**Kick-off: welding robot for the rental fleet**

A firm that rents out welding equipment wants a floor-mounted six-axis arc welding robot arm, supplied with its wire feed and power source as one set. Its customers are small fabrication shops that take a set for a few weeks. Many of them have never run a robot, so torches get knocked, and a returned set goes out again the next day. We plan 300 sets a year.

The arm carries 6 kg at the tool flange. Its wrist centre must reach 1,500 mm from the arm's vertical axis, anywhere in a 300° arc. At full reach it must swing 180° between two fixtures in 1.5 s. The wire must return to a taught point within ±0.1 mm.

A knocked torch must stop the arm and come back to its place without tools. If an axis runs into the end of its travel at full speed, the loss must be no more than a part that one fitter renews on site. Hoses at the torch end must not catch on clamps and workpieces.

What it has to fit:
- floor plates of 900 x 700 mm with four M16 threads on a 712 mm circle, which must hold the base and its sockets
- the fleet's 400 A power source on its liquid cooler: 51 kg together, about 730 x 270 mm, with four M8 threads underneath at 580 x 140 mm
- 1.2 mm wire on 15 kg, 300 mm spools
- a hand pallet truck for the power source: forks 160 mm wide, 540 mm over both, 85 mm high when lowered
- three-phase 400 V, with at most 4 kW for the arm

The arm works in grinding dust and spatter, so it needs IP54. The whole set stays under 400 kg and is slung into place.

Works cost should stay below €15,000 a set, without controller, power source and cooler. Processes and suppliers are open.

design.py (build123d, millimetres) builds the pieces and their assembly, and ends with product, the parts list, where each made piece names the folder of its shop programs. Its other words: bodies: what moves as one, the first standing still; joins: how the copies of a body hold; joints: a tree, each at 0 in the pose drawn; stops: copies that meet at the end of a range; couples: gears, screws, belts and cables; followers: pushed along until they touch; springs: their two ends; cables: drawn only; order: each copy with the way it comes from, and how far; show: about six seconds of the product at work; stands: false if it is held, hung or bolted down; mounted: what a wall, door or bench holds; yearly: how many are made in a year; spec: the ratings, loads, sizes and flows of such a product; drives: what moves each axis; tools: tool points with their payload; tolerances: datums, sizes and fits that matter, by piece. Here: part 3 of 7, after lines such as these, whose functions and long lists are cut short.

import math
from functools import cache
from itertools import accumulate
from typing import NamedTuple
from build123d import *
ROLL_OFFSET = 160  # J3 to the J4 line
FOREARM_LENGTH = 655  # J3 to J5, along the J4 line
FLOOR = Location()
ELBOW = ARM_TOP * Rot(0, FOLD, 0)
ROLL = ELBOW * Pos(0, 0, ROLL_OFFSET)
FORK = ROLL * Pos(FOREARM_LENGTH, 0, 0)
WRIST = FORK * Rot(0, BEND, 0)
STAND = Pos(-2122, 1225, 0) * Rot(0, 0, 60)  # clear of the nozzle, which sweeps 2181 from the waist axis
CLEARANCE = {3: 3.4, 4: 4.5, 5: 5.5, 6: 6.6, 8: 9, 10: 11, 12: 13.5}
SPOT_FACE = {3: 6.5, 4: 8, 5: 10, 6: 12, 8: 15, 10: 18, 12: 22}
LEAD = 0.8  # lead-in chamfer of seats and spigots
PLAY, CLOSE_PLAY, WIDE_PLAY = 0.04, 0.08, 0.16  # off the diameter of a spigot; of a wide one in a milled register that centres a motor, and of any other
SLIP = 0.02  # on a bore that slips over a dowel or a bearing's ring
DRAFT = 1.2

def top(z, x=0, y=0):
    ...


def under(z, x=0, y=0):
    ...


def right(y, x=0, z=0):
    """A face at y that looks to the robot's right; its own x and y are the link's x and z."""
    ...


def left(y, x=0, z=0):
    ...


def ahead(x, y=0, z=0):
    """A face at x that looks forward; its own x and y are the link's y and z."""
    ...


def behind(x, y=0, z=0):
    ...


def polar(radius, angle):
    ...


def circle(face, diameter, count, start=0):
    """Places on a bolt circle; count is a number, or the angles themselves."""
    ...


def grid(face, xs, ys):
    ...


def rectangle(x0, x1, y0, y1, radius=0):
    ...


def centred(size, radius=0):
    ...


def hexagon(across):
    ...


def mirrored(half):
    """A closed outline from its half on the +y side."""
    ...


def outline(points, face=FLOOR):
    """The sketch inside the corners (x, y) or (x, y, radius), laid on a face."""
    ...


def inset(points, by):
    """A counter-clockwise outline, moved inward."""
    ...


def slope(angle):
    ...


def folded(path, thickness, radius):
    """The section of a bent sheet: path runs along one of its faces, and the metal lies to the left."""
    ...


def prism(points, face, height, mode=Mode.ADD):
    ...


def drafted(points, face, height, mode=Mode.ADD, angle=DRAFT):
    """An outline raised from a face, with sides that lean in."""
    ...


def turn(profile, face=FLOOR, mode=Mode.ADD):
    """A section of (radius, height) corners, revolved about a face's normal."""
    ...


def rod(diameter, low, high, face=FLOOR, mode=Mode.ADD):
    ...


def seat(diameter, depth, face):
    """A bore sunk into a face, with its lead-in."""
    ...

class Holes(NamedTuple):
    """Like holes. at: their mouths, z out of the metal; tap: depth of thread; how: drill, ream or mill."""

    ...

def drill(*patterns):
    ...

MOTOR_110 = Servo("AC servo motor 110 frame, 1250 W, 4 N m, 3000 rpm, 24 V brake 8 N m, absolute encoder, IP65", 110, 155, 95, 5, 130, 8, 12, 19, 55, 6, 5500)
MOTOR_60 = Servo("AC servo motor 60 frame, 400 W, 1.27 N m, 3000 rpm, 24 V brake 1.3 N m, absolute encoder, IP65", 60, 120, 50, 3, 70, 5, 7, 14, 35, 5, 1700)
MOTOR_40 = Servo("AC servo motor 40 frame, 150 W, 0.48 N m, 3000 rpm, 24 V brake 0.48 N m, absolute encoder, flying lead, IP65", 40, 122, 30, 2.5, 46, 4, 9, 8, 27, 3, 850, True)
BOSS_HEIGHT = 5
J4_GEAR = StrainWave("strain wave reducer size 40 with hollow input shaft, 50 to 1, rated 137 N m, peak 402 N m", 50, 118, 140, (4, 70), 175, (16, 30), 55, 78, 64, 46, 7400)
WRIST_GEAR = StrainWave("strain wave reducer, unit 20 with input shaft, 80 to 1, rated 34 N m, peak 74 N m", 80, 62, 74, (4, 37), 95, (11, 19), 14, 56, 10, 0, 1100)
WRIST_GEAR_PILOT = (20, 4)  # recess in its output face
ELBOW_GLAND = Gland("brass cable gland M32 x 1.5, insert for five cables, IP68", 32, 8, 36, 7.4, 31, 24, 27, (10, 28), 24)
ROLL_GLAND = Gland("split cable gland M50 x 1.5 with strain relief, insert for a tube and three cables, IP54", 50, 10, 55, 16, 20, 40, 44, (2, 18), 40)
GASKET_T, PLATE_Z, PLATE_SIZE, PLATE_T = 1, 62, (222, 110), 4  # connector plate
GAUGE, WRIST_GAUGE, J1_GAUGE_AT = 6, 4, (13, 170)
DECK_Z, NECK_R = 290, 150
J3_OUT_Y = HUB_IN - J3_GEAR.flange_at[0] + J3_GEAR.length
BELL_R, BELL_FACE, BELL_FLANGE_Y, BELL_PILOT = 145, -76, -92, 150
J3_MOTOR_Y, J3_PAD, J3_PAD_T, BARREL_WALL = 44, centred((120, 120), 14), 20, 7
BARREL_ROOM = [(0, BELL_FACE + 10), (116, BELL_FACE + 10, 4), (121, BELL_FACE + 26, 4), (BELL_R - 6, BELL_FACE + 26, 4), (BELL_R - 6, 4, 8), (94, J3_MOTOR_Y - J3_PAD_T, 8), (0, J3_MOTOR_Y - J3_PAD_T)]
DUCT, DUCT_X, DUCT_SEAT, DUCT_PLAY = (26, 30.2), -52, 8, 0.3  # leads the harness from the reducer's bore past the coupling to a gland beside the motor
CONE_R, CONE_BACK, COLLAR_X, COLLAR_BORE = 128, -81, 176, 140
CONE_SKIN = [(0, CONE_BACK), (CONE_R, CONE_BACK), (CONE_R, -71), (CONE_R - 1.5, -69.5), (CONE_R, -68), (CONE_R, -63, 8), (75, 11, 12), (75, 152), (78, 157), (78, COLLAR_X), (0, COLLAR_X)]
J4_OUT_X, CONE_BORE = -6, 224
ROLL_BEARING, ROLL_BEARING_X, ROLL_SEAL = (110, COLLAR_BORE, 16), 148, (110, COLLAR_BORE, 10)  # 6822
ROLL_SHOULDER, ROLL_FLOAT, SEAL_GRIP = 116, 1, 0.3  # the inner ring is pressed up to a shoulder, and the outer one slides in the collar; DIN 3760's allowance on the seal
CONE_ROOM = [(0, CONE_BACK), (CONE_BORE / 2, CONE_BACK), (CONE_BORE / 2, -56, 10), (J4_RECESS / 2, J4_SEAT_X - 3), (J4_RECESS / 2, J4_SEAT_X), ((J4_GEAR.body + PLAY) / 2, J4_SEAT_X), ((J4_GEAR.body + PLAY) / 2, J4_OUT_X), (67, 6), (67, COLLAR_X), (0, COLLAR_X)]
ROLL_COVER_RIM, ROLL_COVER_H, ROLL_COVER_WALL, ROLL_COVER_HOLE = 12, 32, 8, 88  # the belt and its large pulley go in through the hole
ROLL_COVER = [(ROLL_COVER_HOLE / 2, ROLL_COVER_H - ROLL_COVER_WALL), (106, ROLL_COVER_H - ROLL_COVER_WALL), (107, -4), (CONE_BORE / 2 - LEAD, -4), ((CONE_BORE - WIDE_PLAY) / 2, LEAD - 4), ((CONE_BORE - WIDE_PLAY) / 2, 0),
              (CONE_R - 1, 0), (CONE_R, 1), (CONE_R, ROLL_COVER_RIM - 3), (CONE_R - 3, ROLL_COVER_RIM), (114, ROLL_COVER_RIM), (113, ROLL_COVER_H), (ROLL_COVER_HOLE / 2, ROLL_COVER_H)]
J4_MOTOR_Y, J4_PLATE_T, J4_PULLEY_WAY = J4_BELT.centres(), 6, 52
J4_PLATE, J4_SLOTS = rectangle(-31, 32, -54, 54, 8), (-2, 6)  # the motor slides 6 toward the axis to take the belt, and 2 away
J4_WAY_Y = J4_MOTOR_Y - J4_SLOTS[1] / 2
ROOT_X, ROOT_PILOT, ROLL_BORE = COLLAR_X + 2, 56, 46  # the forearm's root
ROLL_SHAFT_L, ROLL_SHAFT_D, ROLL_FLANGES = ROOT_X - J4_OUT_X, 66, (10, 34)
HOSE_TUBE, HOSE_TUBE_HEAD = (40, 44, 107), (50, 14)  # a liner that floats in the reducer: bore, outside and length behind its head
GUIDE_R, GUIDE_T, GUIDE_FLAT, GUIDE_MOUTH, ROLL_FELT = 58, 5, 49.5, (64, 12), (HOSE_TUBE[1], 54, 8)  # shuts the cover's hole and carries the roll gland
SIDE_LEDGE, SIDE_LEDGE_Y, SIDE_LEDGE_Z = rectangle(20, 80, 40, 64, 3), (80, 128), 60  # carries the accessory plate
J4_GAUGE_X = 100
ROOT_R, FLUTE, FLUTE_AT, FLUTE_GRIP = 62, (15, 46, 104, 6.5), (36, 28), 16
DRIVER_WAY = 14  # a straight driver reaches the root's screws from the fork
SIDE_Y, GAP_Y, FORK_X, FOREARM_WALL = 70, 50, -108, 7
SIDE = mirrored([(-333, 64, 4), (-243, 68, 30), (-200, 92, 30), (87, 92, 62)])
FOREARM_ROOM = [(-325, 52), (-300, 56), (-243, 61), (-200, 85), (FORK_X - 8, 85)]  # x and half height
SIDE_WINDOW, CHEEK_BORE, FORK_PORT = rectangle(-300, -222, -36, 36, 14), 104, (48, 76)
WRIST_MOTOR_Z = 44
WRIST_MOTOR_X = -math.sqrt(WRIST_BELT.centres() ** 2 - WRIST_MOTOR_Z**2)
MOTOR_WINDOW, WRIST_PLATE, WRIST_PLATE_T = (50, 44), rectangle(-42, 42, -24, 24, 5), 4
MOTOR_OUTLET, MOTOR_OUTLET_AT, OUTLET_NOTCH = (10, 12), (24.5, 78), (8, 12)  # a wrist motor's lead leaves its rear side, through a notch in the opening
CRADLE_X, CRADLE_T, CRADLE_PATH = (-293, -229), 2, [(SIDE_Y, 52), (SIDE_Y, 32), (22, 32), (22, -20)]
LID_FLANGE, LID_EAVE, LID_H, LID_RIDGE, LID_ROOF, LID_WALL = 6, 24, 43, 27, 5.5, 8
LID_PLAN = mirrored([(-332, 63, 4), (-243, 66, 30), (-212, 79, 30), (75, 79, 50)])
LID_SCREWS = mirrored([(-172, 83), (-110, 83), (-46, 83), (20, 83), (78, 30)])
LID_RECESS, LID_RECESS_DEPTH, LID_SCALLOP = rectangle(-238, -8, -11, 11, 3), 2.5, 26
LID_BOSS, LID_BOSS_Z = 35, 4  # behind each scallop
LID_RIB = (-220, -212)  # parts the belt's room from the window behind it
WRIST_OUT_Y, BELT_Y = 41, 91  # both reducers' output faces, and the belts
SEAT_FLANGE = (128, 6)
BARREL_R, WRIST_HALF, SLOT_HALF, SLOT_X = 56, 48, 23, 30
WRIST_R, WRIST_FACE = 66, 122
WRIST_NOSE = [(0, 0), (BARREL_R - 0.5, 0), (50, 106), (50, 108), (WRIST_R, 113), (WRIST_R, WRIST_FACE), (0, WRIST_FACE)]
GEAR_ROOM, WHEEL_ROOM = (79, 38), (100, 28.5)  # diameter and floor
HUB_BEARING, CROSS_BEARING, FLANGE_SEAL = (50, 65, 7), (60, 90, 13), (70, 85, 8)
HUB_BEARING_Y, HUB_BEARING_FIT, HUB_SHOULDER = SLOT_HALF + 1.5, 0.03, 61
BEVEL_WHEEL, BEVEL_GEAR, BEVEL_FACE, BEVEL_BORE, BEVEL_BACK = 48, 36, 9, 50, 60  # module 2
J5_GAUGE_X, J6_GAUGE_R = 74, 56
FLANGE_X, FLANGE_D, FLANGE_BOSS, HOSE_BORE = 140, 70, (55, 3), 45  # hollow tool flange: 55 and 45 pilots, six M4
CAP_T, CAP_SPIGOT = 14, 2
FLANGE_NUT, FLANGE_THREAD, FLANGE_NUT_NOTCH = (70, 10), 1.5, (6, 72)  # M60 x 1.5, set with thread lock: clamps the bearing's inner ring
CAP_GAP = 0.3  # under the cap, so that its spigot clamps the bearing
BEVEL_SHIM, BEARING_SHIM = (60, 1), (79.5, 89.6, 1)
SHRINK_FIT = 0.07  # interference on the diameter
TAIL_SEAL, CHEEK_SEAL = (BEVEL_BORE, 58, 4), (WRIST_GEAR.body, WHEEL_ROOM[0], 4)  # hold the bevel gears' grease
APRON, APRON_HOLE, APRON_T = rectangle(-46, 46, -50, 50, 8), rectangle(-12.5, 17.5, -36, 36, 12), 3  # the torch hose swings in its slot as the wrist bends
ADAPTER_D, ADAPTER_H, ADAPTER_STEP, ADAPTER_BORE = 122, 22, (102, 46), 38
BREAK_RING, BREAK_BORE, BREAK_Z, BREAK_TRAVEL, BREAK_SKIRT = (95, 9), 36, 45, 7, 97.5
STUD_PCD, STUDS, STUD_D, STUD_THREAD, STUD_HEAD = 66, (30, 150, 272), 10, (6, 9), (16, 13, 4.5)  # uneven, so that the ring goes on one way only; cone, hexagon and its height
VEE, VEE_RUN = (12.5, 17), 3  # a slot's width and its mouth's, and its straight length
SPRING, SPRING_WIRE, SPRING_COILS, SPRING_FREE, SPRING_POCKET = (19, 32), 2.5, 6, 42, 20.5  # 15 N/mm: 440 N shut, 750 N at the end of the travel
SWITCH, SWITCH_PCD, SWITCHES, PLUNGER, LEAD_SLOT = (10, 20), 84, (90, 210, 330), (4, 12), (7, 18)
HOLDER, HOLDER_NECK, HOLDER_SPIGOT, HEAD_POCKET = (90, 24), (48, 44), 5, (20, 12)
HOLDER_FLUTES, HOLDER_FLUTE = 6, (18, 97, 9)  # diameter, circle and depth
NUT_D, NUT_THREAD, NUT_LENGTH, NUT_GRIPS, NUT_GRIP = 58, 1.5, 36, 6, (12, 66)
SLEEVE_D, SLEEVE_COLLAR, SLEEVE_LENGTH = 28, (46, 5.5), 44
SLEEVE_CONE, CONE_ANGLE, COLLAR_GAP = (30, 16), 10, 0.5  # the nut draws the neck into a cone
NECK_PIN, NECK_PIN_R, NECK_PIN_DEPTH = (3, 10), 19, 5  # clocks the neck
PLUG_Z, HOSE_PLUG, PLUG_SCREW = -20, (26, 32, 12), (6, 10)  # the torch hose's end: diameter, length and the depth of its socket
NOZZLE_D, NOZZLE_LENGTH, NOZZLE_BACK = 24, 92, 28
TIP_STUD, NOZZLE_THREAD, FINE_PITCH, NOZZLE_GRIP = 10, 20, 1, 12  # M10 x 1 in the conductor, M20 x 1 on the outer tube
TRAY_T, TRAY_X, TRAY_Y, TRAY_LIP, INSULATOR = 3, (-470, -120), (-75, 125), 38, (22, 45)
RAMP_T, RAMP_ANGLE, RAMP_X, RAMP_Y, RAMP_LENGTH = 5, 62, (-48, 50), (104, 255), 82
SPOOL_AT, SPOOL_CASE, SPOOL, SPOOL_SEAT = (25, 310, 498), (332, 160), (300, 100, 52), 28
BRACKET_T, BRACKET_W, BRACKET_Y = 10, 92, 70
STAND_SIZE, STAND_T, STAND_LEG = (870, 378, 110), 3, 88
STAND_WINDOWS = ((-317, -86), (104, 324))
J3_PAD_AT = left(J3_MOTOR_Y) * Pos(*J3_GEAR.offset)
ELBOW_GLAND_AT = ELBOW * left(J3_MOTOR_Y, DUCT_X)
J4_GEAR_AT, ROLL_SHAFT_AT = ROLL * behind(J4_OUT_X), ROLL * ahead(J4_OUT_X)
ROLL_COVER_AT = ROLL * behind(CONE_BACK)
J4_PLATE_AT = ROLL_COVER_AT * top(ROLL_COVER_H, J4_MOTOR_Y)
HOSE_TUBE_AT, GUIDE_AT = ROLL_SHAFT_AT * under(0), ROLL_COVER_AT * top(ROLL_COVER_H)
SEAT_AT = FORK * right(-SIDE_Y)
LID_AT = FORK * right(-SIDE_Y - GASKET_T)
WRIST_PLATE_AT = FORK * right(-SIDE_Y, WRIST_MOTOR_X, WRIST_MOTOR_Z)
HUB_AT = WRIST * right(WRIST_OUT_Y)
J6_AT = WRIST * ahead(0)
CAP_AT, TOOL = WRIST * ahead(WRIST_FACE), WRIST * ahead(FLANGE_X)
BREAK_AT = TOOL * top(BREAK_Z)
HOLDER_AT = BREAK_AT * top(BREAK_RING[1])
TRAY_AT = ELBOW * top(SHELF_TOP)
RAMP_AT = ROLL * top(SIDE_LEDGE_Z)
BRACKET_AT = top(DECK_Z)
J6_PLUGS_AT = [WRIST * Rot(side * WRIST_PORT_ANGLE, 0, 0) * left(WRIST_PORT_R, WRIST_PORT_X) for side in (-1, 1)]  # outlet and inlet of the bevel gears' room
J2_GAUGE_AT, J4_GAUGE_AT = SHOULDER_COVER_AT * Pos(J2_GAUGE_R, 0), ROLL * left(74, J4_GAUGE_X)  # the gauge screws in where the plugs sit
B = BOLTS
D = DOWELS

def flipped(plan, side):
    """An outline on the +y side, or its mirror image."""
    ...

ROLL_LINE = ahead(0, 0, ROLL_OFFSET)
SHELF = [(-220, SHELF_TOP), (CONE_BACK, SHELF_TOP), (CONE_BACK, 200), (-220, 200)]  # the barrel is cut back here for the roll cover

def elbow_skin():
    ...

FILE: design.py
@cache
def barrel_room():
    with BuildPart() as room:
        turn(BARREL_ROOM, left(0))
        prism(inset(SHELF, -BARREL_WALL - 3), right(J3_MOTOR_Y), J3_MOTOR_Y - BELL_FACE, Mode.SUBTRACT)
        prism(rectangle(-220, -124, -2, 40), right(J3_MOTOR_Y), J3_MOTOR_Y - BELL_FACE, Mode.SUBTRACT)
        turn(CONE_SKIN, ROLL_LINE, Mode.SUBTRACT)
    return room.part


HOUSING_GAUGE_FACE = Holes([ELBOW.inverse() * J4_GAUGE_AT * top(2)], SPOT_FACE[8], 2, how="mill")
HOUSING_GAUGE = Holes([ELBOW.inverse() * J4_GAUGE_AT], 8, 8, 8, through=True)
GLAND_PORT = Holes([ELBOW.inverse() * ELBOW_GLAND_AT], ELBOW_GLAND.thread, J3_PAD_T + 1, ELBOW_GLAND.reach + 2, how="mill")
J3_MOTOR_HOLES = B["Elbow motor screw"].tapped(ELBOW, J3_PAD_T + 2)

def make_elbow_housing():
    with BuildPart() as housing:
        add(elbow_skin())
        add(barrel_room(), mode=Mode.SUBTRACT)
        turn(CONE_ROOM, ROLL_LINE, Mode.SUBTRACT)
        prism(rectangle(14, 86, SIDE_LEDGE_Y[0] - 14, SIDE_LEDGE_Y[1] + 1), top(ROLL_OFFSET + SIDE_LEDGE_Z), 4, Mode.SUBTRACT)
        seat(BELL_PILOT, 10, right(BELL_FACE))
        seat(MOTOR_110.pilot + PLAY, J3_PAD_T, J3_PAD_AT)
        seat(COLLAR_BORE + SLIP, COLLAR_X - ROLL_BEARING_X + ROLL_FLOAT, ROLL_LINE * top(COLLAR_X))
        seat(CONE_BORE, 2, ROLL_LINE * under(CONE_BACK))
        drill(*(B[name].tapped(ELBOW) for name in ("Bell screw", "Roll gear screw", "Roll cover screw", "Feeder tray screw")))
        drill(J3_MOTOR_HOLES, GLAND_PORT, B["Accessory plate screw"].tapped(ELBOW, 20), D["Bell dowel"].seats(ELBOW), HOUSING_GAUGE_FACE, HOUSING_GAUGE)
    return housing.part


DUCT_BEND = (J3_OUT_Y + BOSS_HEIGHT, J3_MOTOR_Y - J3_PAD_T)  # two like arcs, from the reducer's boss to the motor's pad
DUCT_ENDS = (DUCT_BEND[0] - DUCT_SEAT, J3_MOTOR_Y - ELBOW_GLAND.reach - DUCT_PLAY)
DUCT_ANGLE = 2 * math.degrees(math.atan2(-DUCT_X, DUCT_BEND[1] - DUCT_BEND[0]))


def make_elbow_duct():
    with BuildPart() as duct:
        with BuildLine() as path:
            lead = Line((0, DUCT_ENDS[0]), (0, DUCT_BEND[0]))
            first = TangentArc(lead @ 1, (DUCT_X / 2, sum(DUCT_BEND) / 2), tangent=lead % 1)
            second = TangentArc(first @ 1, (DUCT_X, DUCT_BEND[1]), tangent=first % 1)
            Line(second @ 1, (DUCT_X, DUCT_ENDS[1]))
        with BuildSketch(Plane(left(DUCT_ENDS[0]))):
            Circle(DUCT[1] / 2)
            Circle(DUCT[0] / 2, mode=Mode.SUBTRACT)
        sweep(path=path.wire())
    return duct.part


# ================================================================ roll axis
ROLL_FRONT = ROLL_SHAFT_L - ROLL_FLANGES[1]
ROLL_SHAFT = [(ROLL_BORE / 2, HOSE_TUBE_HEAD[1] + 0.3), (HOSE_TUBE_HEAD[0] / 2, HOSE_TUBE_HEAD[1] + 0.3), (HOSE_TUBE_HEAD[0] / 2, LEAD), (HOSE_TUBE_HEAD[0] / 2 + LEAD, 0), ((J4_GEAR.output + PLAY) / 2, 0), ((J4_GEAR.output + PLAY) / 2, -3), (63, -3), (63, ROLL_FLANGES[0]), (ROLL_SHAFT_D / 2, ROLL_FLANGES[0]), (ROLL_SHAFT_D / 2, ROLL_FRONT),
              (ROLL_SHOULDER / 2, ROLL_FRONT), (ROLL_SHOULDER / 2, ROLL_BEARING_X - J4_OUT_X), (ROLL_BEARING[0] / 2 + 0.005, ROLL_BEARING_X - J4_OUT_X), (ROLL_BEARING[0] / 2 + 0.005, ROLL_SHAFT_L - 1.5), (ROLL_BEARING[0] / 2 - 0.6, ROLL_SHAFT_L), ((ROOT_PILOT - PLAY) / 2, ROLL_SHAFT_L),
              ((ROOT_PILOT - PLAY) / 2, ROLL_SHAFT_L + 4 - LEAD), (ROOT_PILOT / 2 - LEAD, ROLL_SHAFT_L + 4), (ROLL_BORE / 2 + 2, ROLL_SHAFT_L + 4), (ROLL_BORE / 2, ROLL_SHAFT_L - 2)]
DRIVER_HOLES = Holes(B["Roll shaft screw"].within(ROLL_SHAFT_AT, ROLL_SHAFT_L), 11, ROLL_FLANGES[1], through=True)
ROLL_GAUGE = Holes([ROLL_SHAFT_AT.inverse() * ROLL * left(ROLL_SHAFT_D / 2, J4_GAUGE_X)], GAUGE, 6, how="ream")
HOSE_TUBE_SECTION = [(ROLL_BORE / 2, -HOSE_TUBE_HEAD[1]), (HOSE_TUBE_HEAD[0] / 2 - 0.1, -HOSE_TUBE_HEAD[1]), (HOSE_TUBE_HEAD[0] / 2 - 0.1, 0), (HOSE_TUBE[1] / 2, 0), (HOSE_TUBE[1] / 2, HOSE_TUBE[2] - 1.5),
                     (HOSE_TUBE[1] / 2 - 0.5, HOSE_TUBE[2]), (HOSE_TUBE[0] / 2 + 1, HOSE_TUBE[2]), (HOSE_TUBE[0] / 2, HOSE_TUBE[2] - 5), (HOSE_TUBE[0] / 2, -2)]
GUIDE_SPIGOT, FELT_SEAT = (ROLL_COVER_HOLE - 0.2) / 2, ROLL_FELT[1] / 2 - 0.25
HOSE_GUIDE = [(FELT_SEAT, -ROLL_COVER_WALL), (GUIDE_SPIGOT - LEAD, -ROLL_COVER_WALL), (GUIDE_SPIGOT, LEAD - ROLL_COVER_WALL), (GUIDE_SPIGOT, 0), (GUIDE_R, 0), (GUIDE_R, GUIDE_T), (GUIDE_MOUTH[0] / 2 + 3, GUIDE_T),
              (GUIDE_MOUTH[0] / 2, GUIDE_MOUTH[1]), (ROLL_GLAND.thread / 2, GUIDE_MOUTH[1]), (ROLL_GLAND.thread / 2, 0), (FELT_SEAT, 0)]
GUIDE_CUT = rectangle(GUIDE_FLAT, GUIDE_R + 12, -42, 42)


def make_roll_shaft():
    with BuildPart() as shaft:
        turn(ROLL_SHAFT)
        drill(B["Roll shaft screw"].cleared(ROLL_SHAFT_AT), DRIVER_HOLES, B["Forearm screw"].tapped(ROLL_SHAFT_AT), D["Forearm dowel"].seats(ROLL_SHAFT_AT), ROLL_GAUGE)
    return shaft.part


def make_hose_tube():
    with BuildPart() as tube:
        turn(HOSE_TUBE_SECTION)
    return tube.part


def make_hose_guide():
    with BuildPart() as guide:
        turn(HOSE_GUIDE)
        prism(GUIDE_CUT, FLOOR, GUIDE_T, Mode.SUBTRACT)
        drill(B["Hose guide screw"].cleared(GUIDE_AT))
    return guide.part


def make_roll_cover():
    with BuildPart() as cover:
        turn(ROLL_COVER)
        rod(J4_PULLEY_WAY, ROLL_COVER_H - ROLL_COVER_WALL, ROLL_COVER_H, top(0, J4_WAY_Y), Mode.SUBTRACT)
        drill(B["Roll cover screw"].cleared(ROLL_COVER_AT), *(B[name].tapped(ROLL_COVER_AT, ROLL_COVER_WALL) for name in ("Roll plate screw", "Hose guide screw")))
    return cover.part


def tension_slots(bolts, frame, travel=(-1.5, 1.5)):
    w = CLEARANCE[bolts.d] / 2
    return [rectangle(at.position.X - w + travel[0], at.position.X + w + travel[1], at.position.Y - w, at.position.Y + w, w) for at in bolts.within(frame)]


def make_roll_motor_plate():
    with BuildPart() as plate:
        prism(J4_PLATE, FLOOR, J4_PLATE_T)
        rod(MOTOR_60.pilot + 0.3, 0, J4_PLATE_T, mode=Mode.SUBTRACT)
        for slot in tension_slots(B["Roll plate screw"], J4_PLATE_AT, J4_SLOTS):
            prism(slot, FLOOR, J4_PLATE_T, Mode.SUBTRACT)
        drill(B["Roll motor screw"].tapped(J4_PLATE_AT, J4_PLATE_T))
    return plate.part


# ================================================================ forearm
ROOT_END = ROOT_X - FOREARM_LENGTH
FLUTES = [rectangle(ROOT_END + FLUTE_GRIP, ROOT_END + FLUTE_GRIP + FLUTE[2], *heights, FLUTE[3]) for heights in (FLUTE[:2], (-FLUTE[1], -FLUTE[0]))]
FLUTE_FLOOR = FLUTE_AT[0] - 8
FORK_GAP = [(FORK_X, -GAP_Y, 4), (120, -GAP_Y), (120, GAP_Y), (FORK_X, GAP_Y, 4)]
OPENING_X, OPENING_Z, NOTCH_HALF = MOTOR_WINDOW[0] / 2, MOTOR_WINDOW[1] / 2, OUTLET_NOTCH[1] / 2
MOTOR_OPENING = [(WRIST_MOTOR_X + x, WRIST_MOTOR_Z + z, r) for x, z, r in mirrored([(-OPENING_X - OUTLET_NOTCH[0], NOTCH_HALF, 5.5), (-OPENING_X, NOTCH_HALF, 2), (-OPENING_X, OPENING_Z, 5.5), (OPENING_X, OPENING_Z, 5.5)])]
BOTH_SIDES = (FLOOR, Rot(180, 0, 0))


@cache
def forearm_skin():
    """With the fork still filled."""
    with BuildPart() as forearm:
        for side in BOTH_SIDES:
            drafted(inset(SIDE, -SIDE_Y * slope(DRAFT)), side * right(0), SIDE_Y)
        turn([(0, ROOT_END), (ROOT_R, ROOT_END), (ROOT_R, SIDE[0][0] - 6), (ROOT_R + 3, SIDE[0][0] + 2), (0, SIDE[0][0] + 2)], ahead(0))
    return forearm.part


@cache
def forearm_room():
    half = SIDE_Y - FOREARM_WALL - 1
    with BuildPart() as room:
        loft([outline(rectangle(-half, half, -h, h, 22), ahead(x)) for x, h in FOREARM_ROOM], ruled=True)
        root = (ROOT_END + FLUTE_GRIP + 8, FOREARM_ROOM[0][0] + 1)
        for w, h in ((21, 50), (54, 10)):  # the root is cored between its flutes
            prism(rectangle(-w, w, -h, h, 8), ahead(root[0]), root[1] - root[0])
        rod(ROLL_BORE + 2, ROOT_END, root[1], ahead(0))
        prism(rectangle(-FORK_PORT[0] / 2, FORK_PORT[0] / 2, -FORK_PORT[1] / 2, FORK_PORT[1] / 2, 20), ahead(FORK_X - 10), 12)
        prism(FORK_GAP, top(-110), 220)
        for at in B["Forearm screw"].within(FORK):
            rod(DRIVER_WAY, FLUTE_GRIP + FLUTE[2] - 10, FORK_X - ROOT_END + 1, at)
        for side in BOTH_SIDES:
            prism(SIDE_WINDOW, side * right(2 - half), SIDE_Y - half + 2)
    return room.part


CHEEK_GAUGE = Holes([right(-SIDE_Y, J5_GAUGE_X)], WRIST_GAUGE, SIDE_Y - GAP_Y, how="ream", through=True)
CRADLE_HOLES = B["Cable bracket screw"].on_all_sides().tapped(FORK, FOREARM_WALL + 6)


def make_forearm():
    with BuildPart() as forearm:
        add(forearm_skin())
        add(forearm_room(), mode=Mode.SUBTRACT)
        seat(ROOT_PILOT, 5, behind(ROOT_END))
        for side in BOTH_SIDES:
            seat(CHEEK_BORE, SIDE_Y - GAP_Y, side * right(-SIDE_Y))
            prism(MOTOR_OPENING, side * right(FOREARM_WALL + 7 - SIDE_Y), FOREARM_WALL + 7, Mode.SUBTRACT)
            for flute in FLUTES:
                prism(flute, side * right(-FLUTE_FLOOR), ROOT_R, Mode.SUBTRACT)
        drill(B["Forearm screw"].cleared(FORK), B["Forearm cover screw"].on_all_sides().tapped(FORK), B["Gear seat screw"].on_all_sides().tapped(FORK))
        drill(B["Wrist plate screw"].on_all_sides().tapped(FORK, FOREARM_WALL + 1), D["Forearm dowel"].sockets(FORK), CHEEK_GAUGE, CRADLE_HOLES)
    return forearm.part


def lid_shape(wall=0, roof=0):
    """The faceted hood of a forearm cover, or with wall and roof the room under it."""
    wide, (rear, _, _), nose = 90, LID_PLAN[0], LID_PLAN[3][0]
    fall = (LID_H - LID_EAVE) / (LID_PLAN[-3][1] - LID_RIDGE)
    across = [(-wide, 0), (wide, 0), (wide, LID_H - roof - fall * (wide - LID_RIDGE)), (LID_RIDGE, LID_H - roof, 6), (-LID_RIDGE, LID_H - roof, 6), (-wide, LID_H - roof - fall * (wide - LID_RIDGE))]
    with BuildPart() as hood:
        drafted(inset(LID_PLAN, wall), FLOOR, LID_H, angle=3)
        prism(across, ahead(rear - 1), nose - rear + 2, Mode.INTERSECT)
        prism([(30, LID_H - roof), (nose + 3, LID_EAVE - roof), (nose + 3, LID_H + 1), (30, LID_H + 1)], right(wide), 2 * wide, Mode.SUBTRACT)
    return hood.part


@cache
def forearm_cover_skin():
    with BuildPart() as cover:
        add(lid_shape())
        for x, y in LID_SCREWS:
            turn([(0, 0), (LID_SCALLOP / 2, 0), (LID_SCALLOP / 2 + LID_H * slope(2), LID_H), (0, LID_H)], top(0, x, y), Mode.SUBTRACT)
        drafted(SIDE, FLOOR, LID_FLANGE, angle=3)
        drafted(LID_RECESS, top(LID_H), -LID_RECESS_DEPTH, Mode.SUBTRACT, angle=20)
    return cover.part


@cache
def lid_room():
    with BuildPart() as room:
        add(lid_shape(LID_WALL, LID_ROOF))
        drafted(inset(LID_RECESS, -4), top(LID_H - LID_ROOF), -LID_RECESS_DEPTH, Mode.SUBTRACT, angle=20)
        prism(rectangle(*LID_RIB, -100, 100), FLOOR, LID_H, Mode.SUBTRACT)
        for x, y in LID_SCREWS:
            turn([(0, LID_BOSS_Z), (LID_BOSS / 2, LID_BOSS_Z), (LID_BOSS / 2 + LID_H * slope(2), LID_H), (0, LID_H)], top(0, x, y), Mode.SUBTRACT)
    return room.part


def make_forearm_cover():
    with BuildPart() as cover:
        add(forearm_cover_skin())
        add(lid_room(), mode=Mode.SUBTRACT)
        drill(B["Forearm cover screw"].cleared(LID_AT))
    return cover.part


def make_cover_gasket():
    """A bar under the cover's rib shuts the belt's room off from the window."""
    with BuildPart() as gasket:
        prism(SIDE, FLOOR, GASKET_T)
        prism(inset(LID_PLAN, LID_WALL), FLOOR, GASKET_T, Mode.SUBTRACT)
        extrude(outline(SIDE) & outline(rectangle(*LID_RIB, -100, 100)), amount=GASKET_T, dir=(0, 0, 1))
        drill(B["Forearm cover screw"].cleared(SEAT_AT))
    return gasket.part


def make_cable_bracket():
    with BuildPart() as bracket:
        prism(folded(CRADLE_PATH, CRADLE_T, CRADLE_T), ahead(CRADLE_X[0]), CRADLE_X[1] - CRADLE_X[0])
        drill(B["Cable bracket screw"].cleared(FORK), B["Wrist clip screw"].cleared(FORK))
    return bracket.part


def make_hose_apron():
    with BuildPart() as apron:
        prism(APRON, FLOOR, APRON_T)
        prism(APRON_HOLE, FLOOR, APRON_T, Mode.SUBTRACT)
    return apron.part


SEAT_FLOOR = WRIST_OUT_Y + WRIST_GEAR.flange_at[1] - SIDE_Y
GEAR_SEAT = [((WRIST_GEAR.body + PLAY) / 2, SEAT_FLOOR + LEAD), (WRIST_GEAR.body / 2 + LEAD, SEAT_FLOOR), (CHEEK_BORE / 2 - LEAD, SEAT_FLOOR), ((CHEEK_BORE - WIDE_PLAY) / 2, SEAT_FLOOR + LEAD), ((CHEEK_BORE - WIDE_PLAY) / 2, 0),
             (SEAT_FLANGE[0] / 2, 0), (SEAT_FLANGE[0] / 2, SEAT_FLANGE[1]), ((WRIST_GEAR.body + PLAY) / 2, SEAT_FLANGE[1])]


def make_gear_seat():
    with BuildPart() as ring:
        turn(GEAR_SEAT)
        drill(B["Gear seat screw"].cleared(SEAT_AT), B["Wrist gear screw"].tapped(SEAT_AT))
    return ring.part


def make_wrist_motor_plate():
    with BuildPart() as plate:
        prism(WRIST_PLATE, FLOOR, WRIST_PLATE_T)
        rod(MOTOR_40.pilot + 0.3, 0, WRIST_PLATE_T, mode=Mode.SUBTRACT)
        for slot in tension_slots(B["Wrist plate screw"], WRIST_PLATE_AT):
            prism(slot, FLOOR, WRIST_PLATE_T, Mode.SUBTRACT)
        drill(B["Wrist motor screw"].cleared(WRIST_PLATE_AT))
    return plate.part


# ================================================================ wrist
HOSE_SLOT = [(-70, -70), (12, -70), (SLOT_X, -26, 10), (SLOT_X, 26, 10), (12, 70), (-70, 70)]
TAIL_WAY, TAIL_ROUND, BEARING_BOSS = 2 * SLOT_HALF - 1, 3.5, 79
BOSS_TOP = HUB_BEARING_Y + HUB_BEARING[2]
BEARING_DEPTH = CAP_SPIGOT + CROSS_BEARING[2] + BEARING_SHIM[2]
WRIST_PLUG_FACES = Holes([WRIST.inverse() * at * top(3) for at in J6_PLUGS_AT], SPOT_FACE[8], 3, how="mill")
WRIST_PLUG_HOLES = Holes([WRIST.inverse() * at for at in J6_PLUGS_AT], 8, 11, 11, through=True)
BODY_GAUGE = Holes([right(-WRIST_HALF, J5_GAUGE_X)], WRIST_GAUGE, 5, how="ream")


def tail_way():
    """The hose's way into the tool flange, rounded where the hose bends over it."""
    r = TAIL_WAY / 2
    with BuildPart() as hole:
        turn([(0, SLOT_X - 4), (r + TAIL_ROUND + 0.2, SLOT_X - 4), (r + TAIL_ROUND + 0.2, SLOT_X), (r, SLOT_X, TAIL_ROUND), (r, GEAR_ROOM[1]), (0, GEAR_ROOM[1])], ahead(0))
        prism(centred((4 * SLOT_X, 2 * SLOT_HALF)), top(-SLOT_X), 2 * SLOT_X, Mode.INTERSECT)
    return hole.part


@cache
def wrist_skin():
    with BuildPart() as body:
        turn(WRIST_NOSE, ahead(0))
        for side in BOTH_SIDES:
            prism([(-1, WRIST_HALF), (104, WRIST_HALF), (110, WRIST_HALF + 22), (-1, WRIST_HALF + 22)], side * top(-70), 140, Mode.SUBTRACT)
        turn([(0, -WRIST_HALF), (BARREL_R - 1, -WRIST_HALF), (BARREL_R, 0), (BARREL_R - 1, WRIST_HALF), (0, WRIST_HALF)], left(0))
    return body.part


def make_wrist_body():
    with BuildPart() as body:
        add(wrist_skin())
        prism(HOSE_SLOT, right(SLOT_HALF), 2 * SLOT_HALF, Mode.SUBTRACT)
        add(tail_way(), mode=Mode.SUBTRACT)
        rod(GEAR_ROOM[0], GEAR_ROOM[1], WRIST_FACE, ahead(0), Mode.SUBTRACT)
        rod(TAIL_SEAL[1], -TAIL_SEAL[2], 0, ahead(GEAR_ROOM[1]), Mode.SUBTRACT)
        seat(CROSS_BEARING[1], BEARING_DEPTH, ahead(WRIST_FACE))
        seat(WHEEL_ROOM[0], WRIST_HALF - BOSS_TOP, left(WRIST_HALF))
        turn(rectangle(BEARING_BOSS / 2, WHEEL_ROOM[0] / 2, WHEEL_ROOM[1], BOSS_TOP), left(0), Mode.SUBTRACT)
        seat(HUB_BEARING[1] - HUB_BEARING_FIT, HUB_BEARING[2], left(BOSS_TOP))
        rod(HUB_SHOULDER, SLOT_HALF, HUB_BEARING_Y, left(0), Mode.SUBTRACT)
        rod(WRIST_GEAR.body + 3, -WRIST_HALF, -WRIST_OUT_Y - 3, left(0), Mode.SUBTRACT)
        seat(WRIST_GEAR.output + PLAY, 3, right(-WRIST_OUT_Y - 3))
        drill(B["Wrist body screw"].cleared(WRIST), B["Wrist body screw"].spot(WRIST, 6), B["Wrist cap screw"].tapped(WRIST, WRIST_FACE - 109))
        drill(D["Wrist dowel"].sockets(WRIST), WRIST_PLUG_FACES, WRIST_PLUG_HOLES, BODY_GAUGE)
    return body.part


HUB_H, HUB_JOURNAL = WRIST_OUT_Y - HUB_BEARING_Y, (HUB_BEARING[0] - SLIP) / 2
GEAR_HUB = [(0, -3), (WRIST_GEAR_PILOT[0] / 2 - 0.5, -3), ((WRIST_GEAR_PILOT[0] - PLAY) / 2, -2.5), ((WRIST_GEAR_PILOT[0] - PLAY) / 2, BEVEL_SHIM[1]), ((BEVEL_BORE + SHRINK_FIT) / 2, BEVEL_SHIM[1]),
            ((BEVEL_BORE + SHRINK_FIT) / 2, HUB_H - HUB_BEARING[2] - 0.7), (HUB_JOURNAL, HUB_H - HUB_BEARING[2] - 0.2), (HUB_JOURNAL, HUB_H - LEAD), (BEVEL_BORE / 2 - LEAD, HUB_H), (0, HUB_H)]


def make_bevel_shim():
    with BuildPart() as shim:
        turn(rectangle(WRIST_GEAR_PILOT[0] / 2 + 0.2, BEVEL_SHIM[0] / 2, 0, BEVEL_SHIM[1]))
        drill(B["Gear hub screw"].cleared(HUB_AT), D["Gear hub dowel"].sockets(HUB_AT)._replace(d=CLEARANCE[4]))
    return shim.part


def make_bearing_shim():
    return turned(rectangle(BEARING_SHIM[0] / 2, BEARING_SHIM[1] / 2, 0, BEARING_SHIM[2]))


def make_gear_hub():
    with BuildPart() as hub:
        turn(GEAR_HUB)
        drill(B["Gear hub screw"].cleared(HUB_AT), B["Gear hub screw"].spot(HUB_AT, HUB_H - B["Gear hub screw"].grip), D["Gear hub dowel"].sockets(HUB_AT))
    return hub.part


BEARING_FRONT = WRIST_FACE - CAP_SPIGOT
BEARING_BACK = BEARING_FRONT - CROSS_BEARING[2]
FLANGE_TAIL, TAIL_R = SLOT_X + 4.5, BEVEL_BORE / 2 - 0.04
FLANGE_THREAD_Z = (BEARING_BACK - FLANGE_NUT[1] - 1, BEARING_BACK - 2.5)
TOOL_FLANGE = [(HOSE_BORE / 2 + 1.2, FLANGE_TAIL), (TAIL_R - 0.5, FLANGE_TAIL), (TAIL_R, FLANGE_TAIL + 1), (TAIL_R, GEAR_ROOM[1] + 2), ((BEVEL_BORE + SHRINK_FIT) / 2, GEAR_ROOM[1] + 4), ((BEVEL_BORE + SHRINK_FIT) / 2, BEVEL_BACK), (28.5, BEVEL_BACK),
               (28.5, FLANGE_THREAD_Z[0] - 1.5), *((CROSS_BEARING[0] / 2, z) for z in FLANGE_THREAD_Z), (CROSS_BEARING[0] / 2 + 0.005, BEARING_BACK),
               (CROSS_BEARING[0] / 2 + 0.005, BEARING_FRONT), (FLANGE_D / 2, BEARING_FRONT), (FLANGE_D / 2, FLANGE_X - 1.5), (FLANGE_D / 2 - 0.6, FLANGE_X), ((FLANGE_BOSS[0] - PLAY) / 2, FLANGE_X), ((FLANGE_BOSS[0] - PLAY) / 2, FLANGE_X + FLANGE_BOSS[1] - 0.5),
               (FLANGE_BOSS[0] / 2 - 0.5, FLANGE_X + FLANGE_BOSS[1]), (HOSE_BORE / 2, FLANGE_X + FLANGE_BOSS[1]), (HOSE_BORE / 2, FLANGE_TAIL + 6)]
FLANGE_RELIEF = rectangle(28.8, CROSS_BEARING[0] / 2 + 1, FLANGE_THREAD_Z[1], BEARING_BACK + 0.5)
FLANGE_NUT_SECTION = [(CROSS_BEARING[0] / 2, 0), (FLANGE_NUT[0] / 2 - 0.5, 0), (FLANGE_NUT[0] / 2, 0.5), (FLANGE_NUT[0] / 2, FLANGE_NUT[1] - 0.5), (FLANGE_NUT[0] / 2 - 0.5, FLANGE_NUT[1]), (CROSS_BEARING[0] / 2, FLANGE_NUT[1])]
FLANGE_NUT_NOTCHES = Holes(circle(top(FLANGE_NUT[1]), FLANGE_NUT_NOTCH[1], 4), FLANGE_NUT_NOTCH[0], 6, how="mill")  # for a pin spanner
WRIST_CAP = [(CROSS_BEARING[1] / 2 - 6, -CAP_SPIGOT), (CROSS_BEARING[1] / 2 - 0.5, -CAP_SPIGOT), ((CROSS_BEARING[1] - PLAY) / 2, 0.5 - CAP_SPIGOT), ((CROSS_BEARING[1] - PLAY) / 2, CAP_GAP), (WRIST_R - 3, CAP_GAP), (WRIST_R - 3, 4), (WRIST_R, 4), (WRIST_R, CAP_T - 1.5), (WRIST_R - 1.5, CAP_T), (FLANGE_SEAL[1] / 2 + LEAD, CAP_T), (FLANGE_SEAL[1] / 2, CAP_T - LEAD),
             (FLANGE_SEAL[1] / 2, CAP_T - FLANGE_SEAL[2]), (CROSS_BEARING[1] / 2 - 6, CAP_T - FLANGE_SEAL[2])]


def make_tool_flange():
    with BuildPart() as flange:
        turn(TOOL_FLANGE)
        turn(FLANGE_RELIEF, mode=Mode.SUBTRACT)
        drill(B["Torch adapter screw"].tapped(J6_AT), D["Torch adapter dowel"].sockets(J6_AT))
    return flange.part


def make_flange_nut():
    return turned(FLANGE_NUT_SECTION, FLANGE_NUT_NOTCHES)


CAP_GAUGE = Holes([top(CAP_T, 0, J6_GAUGE_R)], WRIST_GAUGE, 6, how="ream")


def make_wrist_cap():
    with BuildPart() as cap:
        turn(WRIST_CAP)
        drill(B["Wrist cap screw"].cleared(CAP_AT), B["Wrist cap screw"].spot(CAP_AT, CAP_T - B["Wrist cap screw"].grip), CAP_GAUGE)
    return cap.part


# ================================================================ breakaway mount and torch
BREAK_FLOOR, SPRING_FLOOR = BREAK_Z - BREAK_TRAVEL, BREAK_Z - SPRING[1]
ADAPTER = [(ADAPTER_BORE / 2 + 2, FLANGE_BOSS[1] + 1), (FLANGE_BOSS[0] / 2, FLANGE_BOSS[1] + 1), (FLANGE_BOSS[0] / 2, 0.5), (FLANGE_BOSS[0] / 2 + 0.5, 0), (ADAPTER_D / 2 - 1, 0), (ADAPTER_D / 2, 1), (ADAPTER_D / 2, ADAPTER_H - 2), (ADAPTER_D / 2 - 2, ADAPTER_H),
           (ADAPTER_STEP[0] / 2, ADAPTER_H), (ADAPTER_STEP[0] / 2, ADAPTER_STEP[1] - 0.5), (ADAPTER_STEP[0] / 2 - 0.5, ADAPTER_STEP[1]), (BREAK_SKIRT / 2, ADAPTER_STEP[1]), (BREAK_SKIRT / 2, BREAK_FLOOR), (ADAPTER_BORE / 2, BREAK_FLOOR), (ADAPTER_BORE / 2, FLANGE_BOSS[1] + 5)]
SPRING_SEATS = Holes(circle(top(BREAK_FLOOR), STUD_PCD, STUDS), SPRING_POCKET, BREAK_FLOOR - SPRING_FLOOR, how="mill")
STUD_HOLES = Holes(circle(top(SPRING_FLOOR), STUD_PCD, STUDS), STUD_THREAD[0], SPRING_FLOOR, SPRING_FLOOR, through=True)
SWITCH_SEATS = Holes(circle(top(BREAK_FLOOR), SWITCH_PCD, SWITCHES), SWITCH[0] + 0.1, SWITCH[1] + 1, how="mill")
SWITCH_SLOT = rectangle(ADAPTER_BORE / 2 - 6, SWITCH_PCD / 2, -LEAD_SLOT[0] / 2, LEAD_SLOT[0] / 2, 3.4)
ADAPTER_GAUGE = Holes([top(ADAPTER_H, 0, J6_GAUGE_R)], WRIST_GAUGE, ADAPTER_H, how="ream", through=True)
ADAPTER_HOLES = Holes(B["Torch blanking screw"].within(TOOL), 4, 11, 8)  # for a wire brake or a seam sensor
BREAK_SECTION = [(BREAK_BORE / 2, 0), (BREAK_RING[0] / 2 - 1, 0), (BREAK_RING[0] / 2, 1), (BREAK_RING[0] / 2, BREAK_RING[1] - 1), (BREAK_RING[0] / 2 - 1, BREAK_RING[1]), (BREAK_BORE / 2 + 0.5, BREAK_RING[1]), (BREAK_BORE / 2, BREAK_RING[1] - 0.5)]
VEES_AT, VEE_DEPTH = [Rot(0, 0, a) * top(BREAK_RING[1], STUD_PCD / 2) for a in STUDS], (VEE[1] - VEE[0]) / 2
STUD_CONE = SPRING[1] + BREAK_RING[1] - (VEE[1] - STUD_HEAD[0]) / 2  # where its cone ends
STUD_RELIEF = (4.6, 2)
STUD = [(0, -STUD_THREAD[1]), (STUD_THREAD[0] / 2 - 0.6, -STUD_THREAD[1]), (STUD_THREAD[0] / 2, 0.6 - STUD_THREAD[1]), (STUD_THREAD[0] / 2, 0), (STUD_D / 2, 0), (STUD_D / 2, STUD_CONE - (STUD_HEAD[0] - STUD_D) / 2),
        (STUD_HEAD[0] / 2, STUD_CONE), (STUD_HEAD[0] / 2, STUD_CONE + 0.5 + STUD_HEAD[2]), (0, STUD_CONE + 0.5 + STUD_HEAD[2])]
NUT_START, CONE_END = HOLDER[1] + 4, SLEEVE_CONE[0] / 2 - SLEEVE_CONE[1] * slope(CONE_ANGLE)
PLUG_SEAT, HOLDER_PILOT = HOLDER_NECK[1] + PLUG_Z, (BREAK_BORE - PLAY) / 2
HOLDER_SECTION = [(HOSE_PLUG[0] / 2 + 0.05, -HOLDER_SPIGOT), (HOLDER_PILOT - 0.5, -HOLDER_SPIGOT), (HOLDER_PILOT, 0.5 - HOLDER_SPIGOT), (HOLDER_PILOT, 0),
                  (HOLDER[0] / 2, 0), (HOLDER[0] / 2, HOLDER[1] - 4), (HOLDER[0] / 2 - 4, HOLDER[1]), (HOLDER_NECK[0] / 2, HOLDER[1]), (HOLDER_NECK[0] / 2, HOLDER_NECK[1] - 1.2), (HOLDER_NECK[0] / 2 - 1.2, HOLDER_NECK[1]),
                  (SLEEVE_CONE[0] / 2, HOLDER_NECK[1]), (SLEEVE_CONE[0] / 2 - (SLEEVE_CONE[1] + 1) * slope(CONE_ANGLE), HOLDER_NECK[1] - SLEEVE_CONE[1] - 1), (10, HOLDER_NECK[1] - SLEEVE_CONE[1] - 1), (10, PLUG_SEAT), (HOSE_PLUG[0] / 2 + 0.05, PLUG_SEAT)]
HOLDER_RELIEF = rectangle(HOLDER_NECK[0] / 2 - 1.5, HOLDER_NECK[0] / 2, HOLDER[1], NUT_START)
HEAD_POCKETS = Holes([at * under(0) for at in circle(FLOOR, STUD_PCD, STUDS)], *HEAD_POCKET, how="mill")
HOLDER_GRIPS = Holes(circle(top(HOLDER[1]), HOLDER_FLUTE[1], HOLDER_FLUTES, 30), HOLDER_FLUTE[0], HOLDER_FLUTE[2], how="mill")
PLUG_SCREWS_AT = [Rot(0, 0, a) * ahead(HOSE_PLUG[0] / 2 - 1 + PLUG_SCREW[1], 0, 9) for a in (90, 210)]  # their tips sit in dimples
PLUG_SCREW_WAYS = Holes([at * top((HOLDER[0] - HOSE_PLUG[0]) / 2 + 1 - PLUG_SCREW[1]) for at in PLUG_SCREWS_AT], CLEARANCE[PLUG_SCREW[0]], 19)

PLUG_SCREW_HOLES = Holes([at * top(-PLUG_SCREW_WAYS.depth) for at in PLUG_SCREW_WAYS.at], PLUG_SCREW[0], 14, 14, through=True)
NECK_PIN_SEAT = Holes([top(HOLDER_NECK[1], NECK_PIN_R)], NECK_PIN[0], NECK_PIN_DEPTH + 1, how="ream")
NUT_SEAT = SLEEVE_COLLAR[1]  # the nut's shoulder bears on the sleeve's collar
NUT_BACK = NUT_START - HOLDER_NECK[1] - 1
NUT = [(HOLDER_NECK[0] / 2, NUT_BACK), (NUT_D / 2 - 1, NUT_BACK), (NUT_D / 2, NUT_BACK + 1), (NUT_D / 2, 7), (19, NUT_BACK + NUT_LENGTH), (SLEEVE_D / 2 + 0.3, NUT_BACK + NUT_LENGTH), (SLEEVE_D / 2 + 0.3, NUT_SEAT),
       (HOLDER_NECK[0] / 2 + 0.3, NUT_SEAT), (HOLDER_NECK[0] / 2 + 0.3, NUT_SEAT - 4), (HOLDER_NECK[0] / 2, NUT_SEAT - 4)]
NUT_FLUTES = Holes(circle(top(NUT_BACK + NUT_LENGTH), NUT_GRIP[1], NUT_GRIPS), NUT_GRIP[0], NUT_LENGTH - 8, how="mill")
LINER_D, TIP_FRONT, TIP_SPIGOT, TIP_BODY, TIP_RELIEF = 4, 42, 12, 12, (8.6, 2)  # the tip holder wears, and screws into the conductor
TIP_COLLAR, TIP_FLATS = (14.5, 12, 14), (10, 18)  # diameter, from and to; width and length
TIP_HOLDER = [(2.5, -TIP_SPIGOT), (TIP_STUD / 2 - 0.7, -TIP_SPIGOT), (TIP_STUD / 2, 0.7 - TIP_SPIGOT), (TIP_STUD / 2, 0), (TIP_BODY / 2, 0), (TIP_BODY / 2, TIP_COLLAR[1]), (TIP_COLLAR[0] / 2, TIP_COLLAR[1]),
              (TIP_COLLAR[0] / 2, TIP_COLLAR[2]), (TIP_BODY / 2, TIP_COLLAR[2] + 1), (TIP_BODY / 2, TIP_FRONT - 4), (5, TIP_FRONT), (2.5, TIP_FRONT)]
TIP_THREAD = Holes([top(TIP_FRONT)], 6, 10, 10, through=True)
GAS_WAY = Holes([under(-TIP_SPIGOT)], 5.5, TIP_SPIGOT + 22)  # round the liner
GAS_HOLES = Holes([Rot(0, 0, angle) * right(-TIP_BODY / 2, 0, 19) for angle in (0, 90)], 2, TIP_BODY, through=True)
FLATS = [flipped(rectangle(-TIP_BODY, TIP_BODY, TIP_FLATS[0] / 2, TIP_FLATS[0] / 2 + TIP_BODY), side) for side in (1, -1)]
NOZZLE_INSULATOR = (TIP_BODY + 0.2, 18.4, TIP_COLLAR[1] - 0.2)
NOZZLE = [(NOZZLE_THREAD / 2, 0), (NOZZLE_D / 2 - 1, 0), (NOZZLE_D / 2, 1), (NOZZLE_D / 2, NOZZLE_LENGTH - 16), (10, NOZZLE_LENGTH), (8, NOZZLE_LENGTH), (8, NOZZLE_LENGTH - 13.1), (9.5, NOZZLE_LENGTH - 14),
          (9.5, NOZZLE_GRIP + 2), (NOZZLE_THREAD / 2, NOZZLE_GRIP + 2)]


def vee_plan(width):
    return centred((VEE_RUN + width, width), width / 2)


def make_torch_adapter():
    bolts = B["Torch adapter screw"]
    with BuildPart() as adapter:
        turn(ADAPTER)
        drill(bolts.cleared(TOOL), bolts.spot(TOOL, BREAK_FLOOR - bolts.grip), SPRING_SEATS, STUD_HOLES, SWITCH_SEATS, D["Torch adapter dowel"].seats(TOOL), ADAPTER_GAUGE, ADAPTER_HOLES)
        for angle in SWITCHES:
            prism(SWITCH_SLOT, Rot(0, 0, angle) * top(BREAK_FLOOR), -LEAD_SLOT[1], Mode.SUBTRACT)
    return adapter.part


def make_breakaway_ring():
    with BuildPart() as ring:
        turn(BREAK_SECTION)
        for at in VEES_AT:
            prism(vee_plan(VEE[0]), at, -BREAK_RING[1], Mode.SUBTRACT)
            drafted(vee_plan(VEE[1]), at, -VEE_DEPTH, Mode.SUBTRACT, angle=45)
        drill(B["Torch holder screw"].tapped(BREAK_AT, BREAK_RING[1]), D["Torch holder dowel"].seats(BREAK_AT, BREAK_RING[1]))
    return ring.part


def make_breakaway_stud():
    with BuildPart() as stud:
        turn(STUD)
        turn(rectangle(STUD_RELIEF[0] / 2, STUD_THREAD[0] / 2, -STUD_RELIEF[1], 0), mode=Mode.SUBTRACT)
        rod(2 * STUD_HEAD[0], 0, STUD_HEAD[2], top(STUD_CONE + 0.5), Mode.SUBTRACT)
        prism(hexagon(STUD_HEAD[1]), top(STUD_CONE + 0.5), STUD_HEAD[2])
    return stud.part


def make_breakaway_spring():
    return turned(rectangle(SPRING[0] / 2 - SPRING_WIRE, SPRING[0] / 2, 0, SPRING[1]))


def make_torch_holder():
    bolts = B["Torch holder screw"]
    with BuildPart() as holder:
        turn(HOLDER_SECTION)
        turn(HOLDER_RELIEF, mode=Mode.SUBTRACT)
        drill(bolts.cleared(HOLDER_AT), bolts.spot(HOLDER_AT, HOLDER[1] - bolts.grip), D["Torch holder dowel"].sockets(HOLDER_AT), NECK_PIN_SEAT, HEAD_POCKETS, HOLDER_GRIPS, PLUG_SCREW_WAYS, PLUG_SCREW_HOLES)
    return holder.part


def turned(section, *holes):
    with BuildPart() as piece:
        turn(section)
        drill(*holes)
    return piece.part


def make_torch_nut():
    return turned(NUT, NUT_FLUTES)


def make_tip_holder():
    with BuildPart() as holder:
        turn(TIP_HOLDER)
        turn(rectangle(TIP_RELIEF[0] / 2, TIP_STUD / 2, -TIP_RELIEF[1], 0), mode=Mode.SUBTRACT)
        for flat in FLATS:
            prism(flat, top(TIP_FRONT), -TIP_FLATS[1], Mode.SUBTRACT)
        drill(TIP_THREAD, GAS_WAY, GAS_HOLES)
    return holder.part


def make_gas_nozzle():
    return turned(NOZZLE)


# ================================================================ brackets and stand
TRAY_PATH = [(TRAY_Y[0], TRAY_LIP), (TRAY_Y[0], 0), (TRAY_Y[1], 0), (TRAY_Y[1], TRAY_LIP)]
TRAY_NOTCH = rectangle(-400, -330, TRAY_LIP - 12, TRAY_LIP + 8, 6)


def make_feeder_tray():
    with BuildPart() as tray:
        prism(folded(TRAY_PATH, TRAY_T, TRAY_T), ahead(TRAY_X[0]), TRAY_X[1] - TRAY_X[0])
        for cut in (TRAY_NOTCH, [(TRAY_X[1], TRAY_LIP - 14), (TRAY_X[1], TRAY_LIP), (TRAY_X[1] - 14, TRAY_LIP)]):
            prism(cut, right(TRAY_Y[1]), TRAY_Y[1] - TRAY_Y[0], Mode.SUBTRACT)
        drill(B["Feeder tray screw"].cleared(TRAY_AT), B["Feeder screw"].cleared(TRAY_AT), B["Tray clip screw"].cleared(TRAY_AT))
    return tray.part


RAMP_PATH = [tuple(Vector(RAMP_X[0], 0) + Vector(*polar(RAMP_LENGTH, 180 - RAMP_ANGLE)))[:2], (RAMP_X[0], 0), (RAMP_X[1], 0)]
RAMP_FACE = Pos(RAMP_X[0], 0) * Rot(0, RAMP_ANGLE, 0)  # up the slope is its -x
RAMP_WING = [(-RAMP_LENGTH, 30), (-76, 30), (-58, 70), (-30, RAMP_Y[0]), (-RAMP_LENGTH, RAMP_Y[0])]
RAMP_TONGUE = rectangle(SIDE_LEDGE[0][0], SIDE_LEDGE[1][0], *SIDE_LEDGE_Y, 6)
RAMP_HOLES = Holes(grid(RAMP_FACE * top(RAMP_T), (-60,), (110, 200)) + grid(top(RAMP_T), (-10, 30), (200,)), 9, RAMP_T, through=True)


def make_accessory_plate():
    with BuildPart() as plate:
        prism(folded(RAMP_PATH, RAMP_T, RAMP_T), right(RAMP_Y[1]), RAMP_Y[1] - RAMP_Y[0])
        prism(RAMP_WING, RAMP_FACE, RAMP_T)
        prism(RAMP_TONGUE, FLOOR, RAMP_T)
        drill(RAMP_HOLES, B["Accessory plate screw"].cleared(RAMP_AT))
    return plate.part


BRACKET_PATH = [(BRACKET_Y, 0), (SPOOL_AT[1], 0), (SPOOL_AT[1], SPOOL_AT[2] - DECK_Z + BRACKET_W / 2)]
BRACKET_BEND = 12


def make_spool_bracket():
    with BuildPart() as bracket:
        prism(folded(BRACKET_PATH, BRACKET_T, BRACKET_BEND), ahead(-BRACKET_W / 2), BRACKET_W)
        drill(B["Spool bracket screw"].cleared(BRACKET_AT), B["Spool case screw"].cleared(BRACKET_AT))
    return bracket.part


STAND_X, STAND_Y, STAND_WEB = STAND_SIZE[0] / 2, STAND_SIZE[1] / 2, STAND_SIZE[2] - 2 * STAND_T
STAND_PATH = [(-STAND_X, STAND_LEG), (-STAND_X, 0), (STAND_X, 0), (STAND_X, STAND_LEG)]
STAND_RAIL, STAND_HOLE_Z = 14, (22, 90)
STAND_SIDES_AT = [STAND * Rot(0, 0, a) * top(0, 0, -STAND_Y) for a in (0, 180)]
STAND_DECK_AT = STAND * top(STAND_SIZE[2] - STAND_T)


def make_stand_side():
    with BuildPart() as side:
        prism(folded(STAND_PATH, STAND_T, STAND_T), FLOOR, STAND_WEB)
        for x0, x1 in STAND_WINDOWS:
            prism(rectangle(x0, x1, -8, STAND_WEB - STAND_RAIL, 4), right(STAND_T), STAND_T, Mode.SUBTRACT)
        for z in STAND_HOLE_Z:
            rod(13, 0, 2 * STAND_X, ahead(-STAND_X, 39, z), Mode.SUBTRACT)
            drill(Holes(grid(right(0), (40 - STAND_X, STAND_X - 40), (z,)), 9, STAND_T, through=True))
    return side.part


def make_stand_runner():
    with BuildPart() as runner:
        prism(rectangle(-STAND_X, STAND_X, 0, STAND_LEG, 2 * STAND_T), FLOOR, STAND_T)
    return runner.part


def make_stand_deck():
    with BuildPart() as deck:
        prism(rectangle(-STAND_X, STAND_X, -STAND_Y, STAND_Y, 2 * STAND_T), FLOOR, STAND_T)
        drill(B["Cooler screw"].cleared(STAND_DECK_AT))
    return deck.part


# ================================================================ bought: fasteners, bearings, seals
def hex_socket(across, depth, face):
    prism(hexagon(across), face * top(-depth), depth, Mode.SUBTRACT)
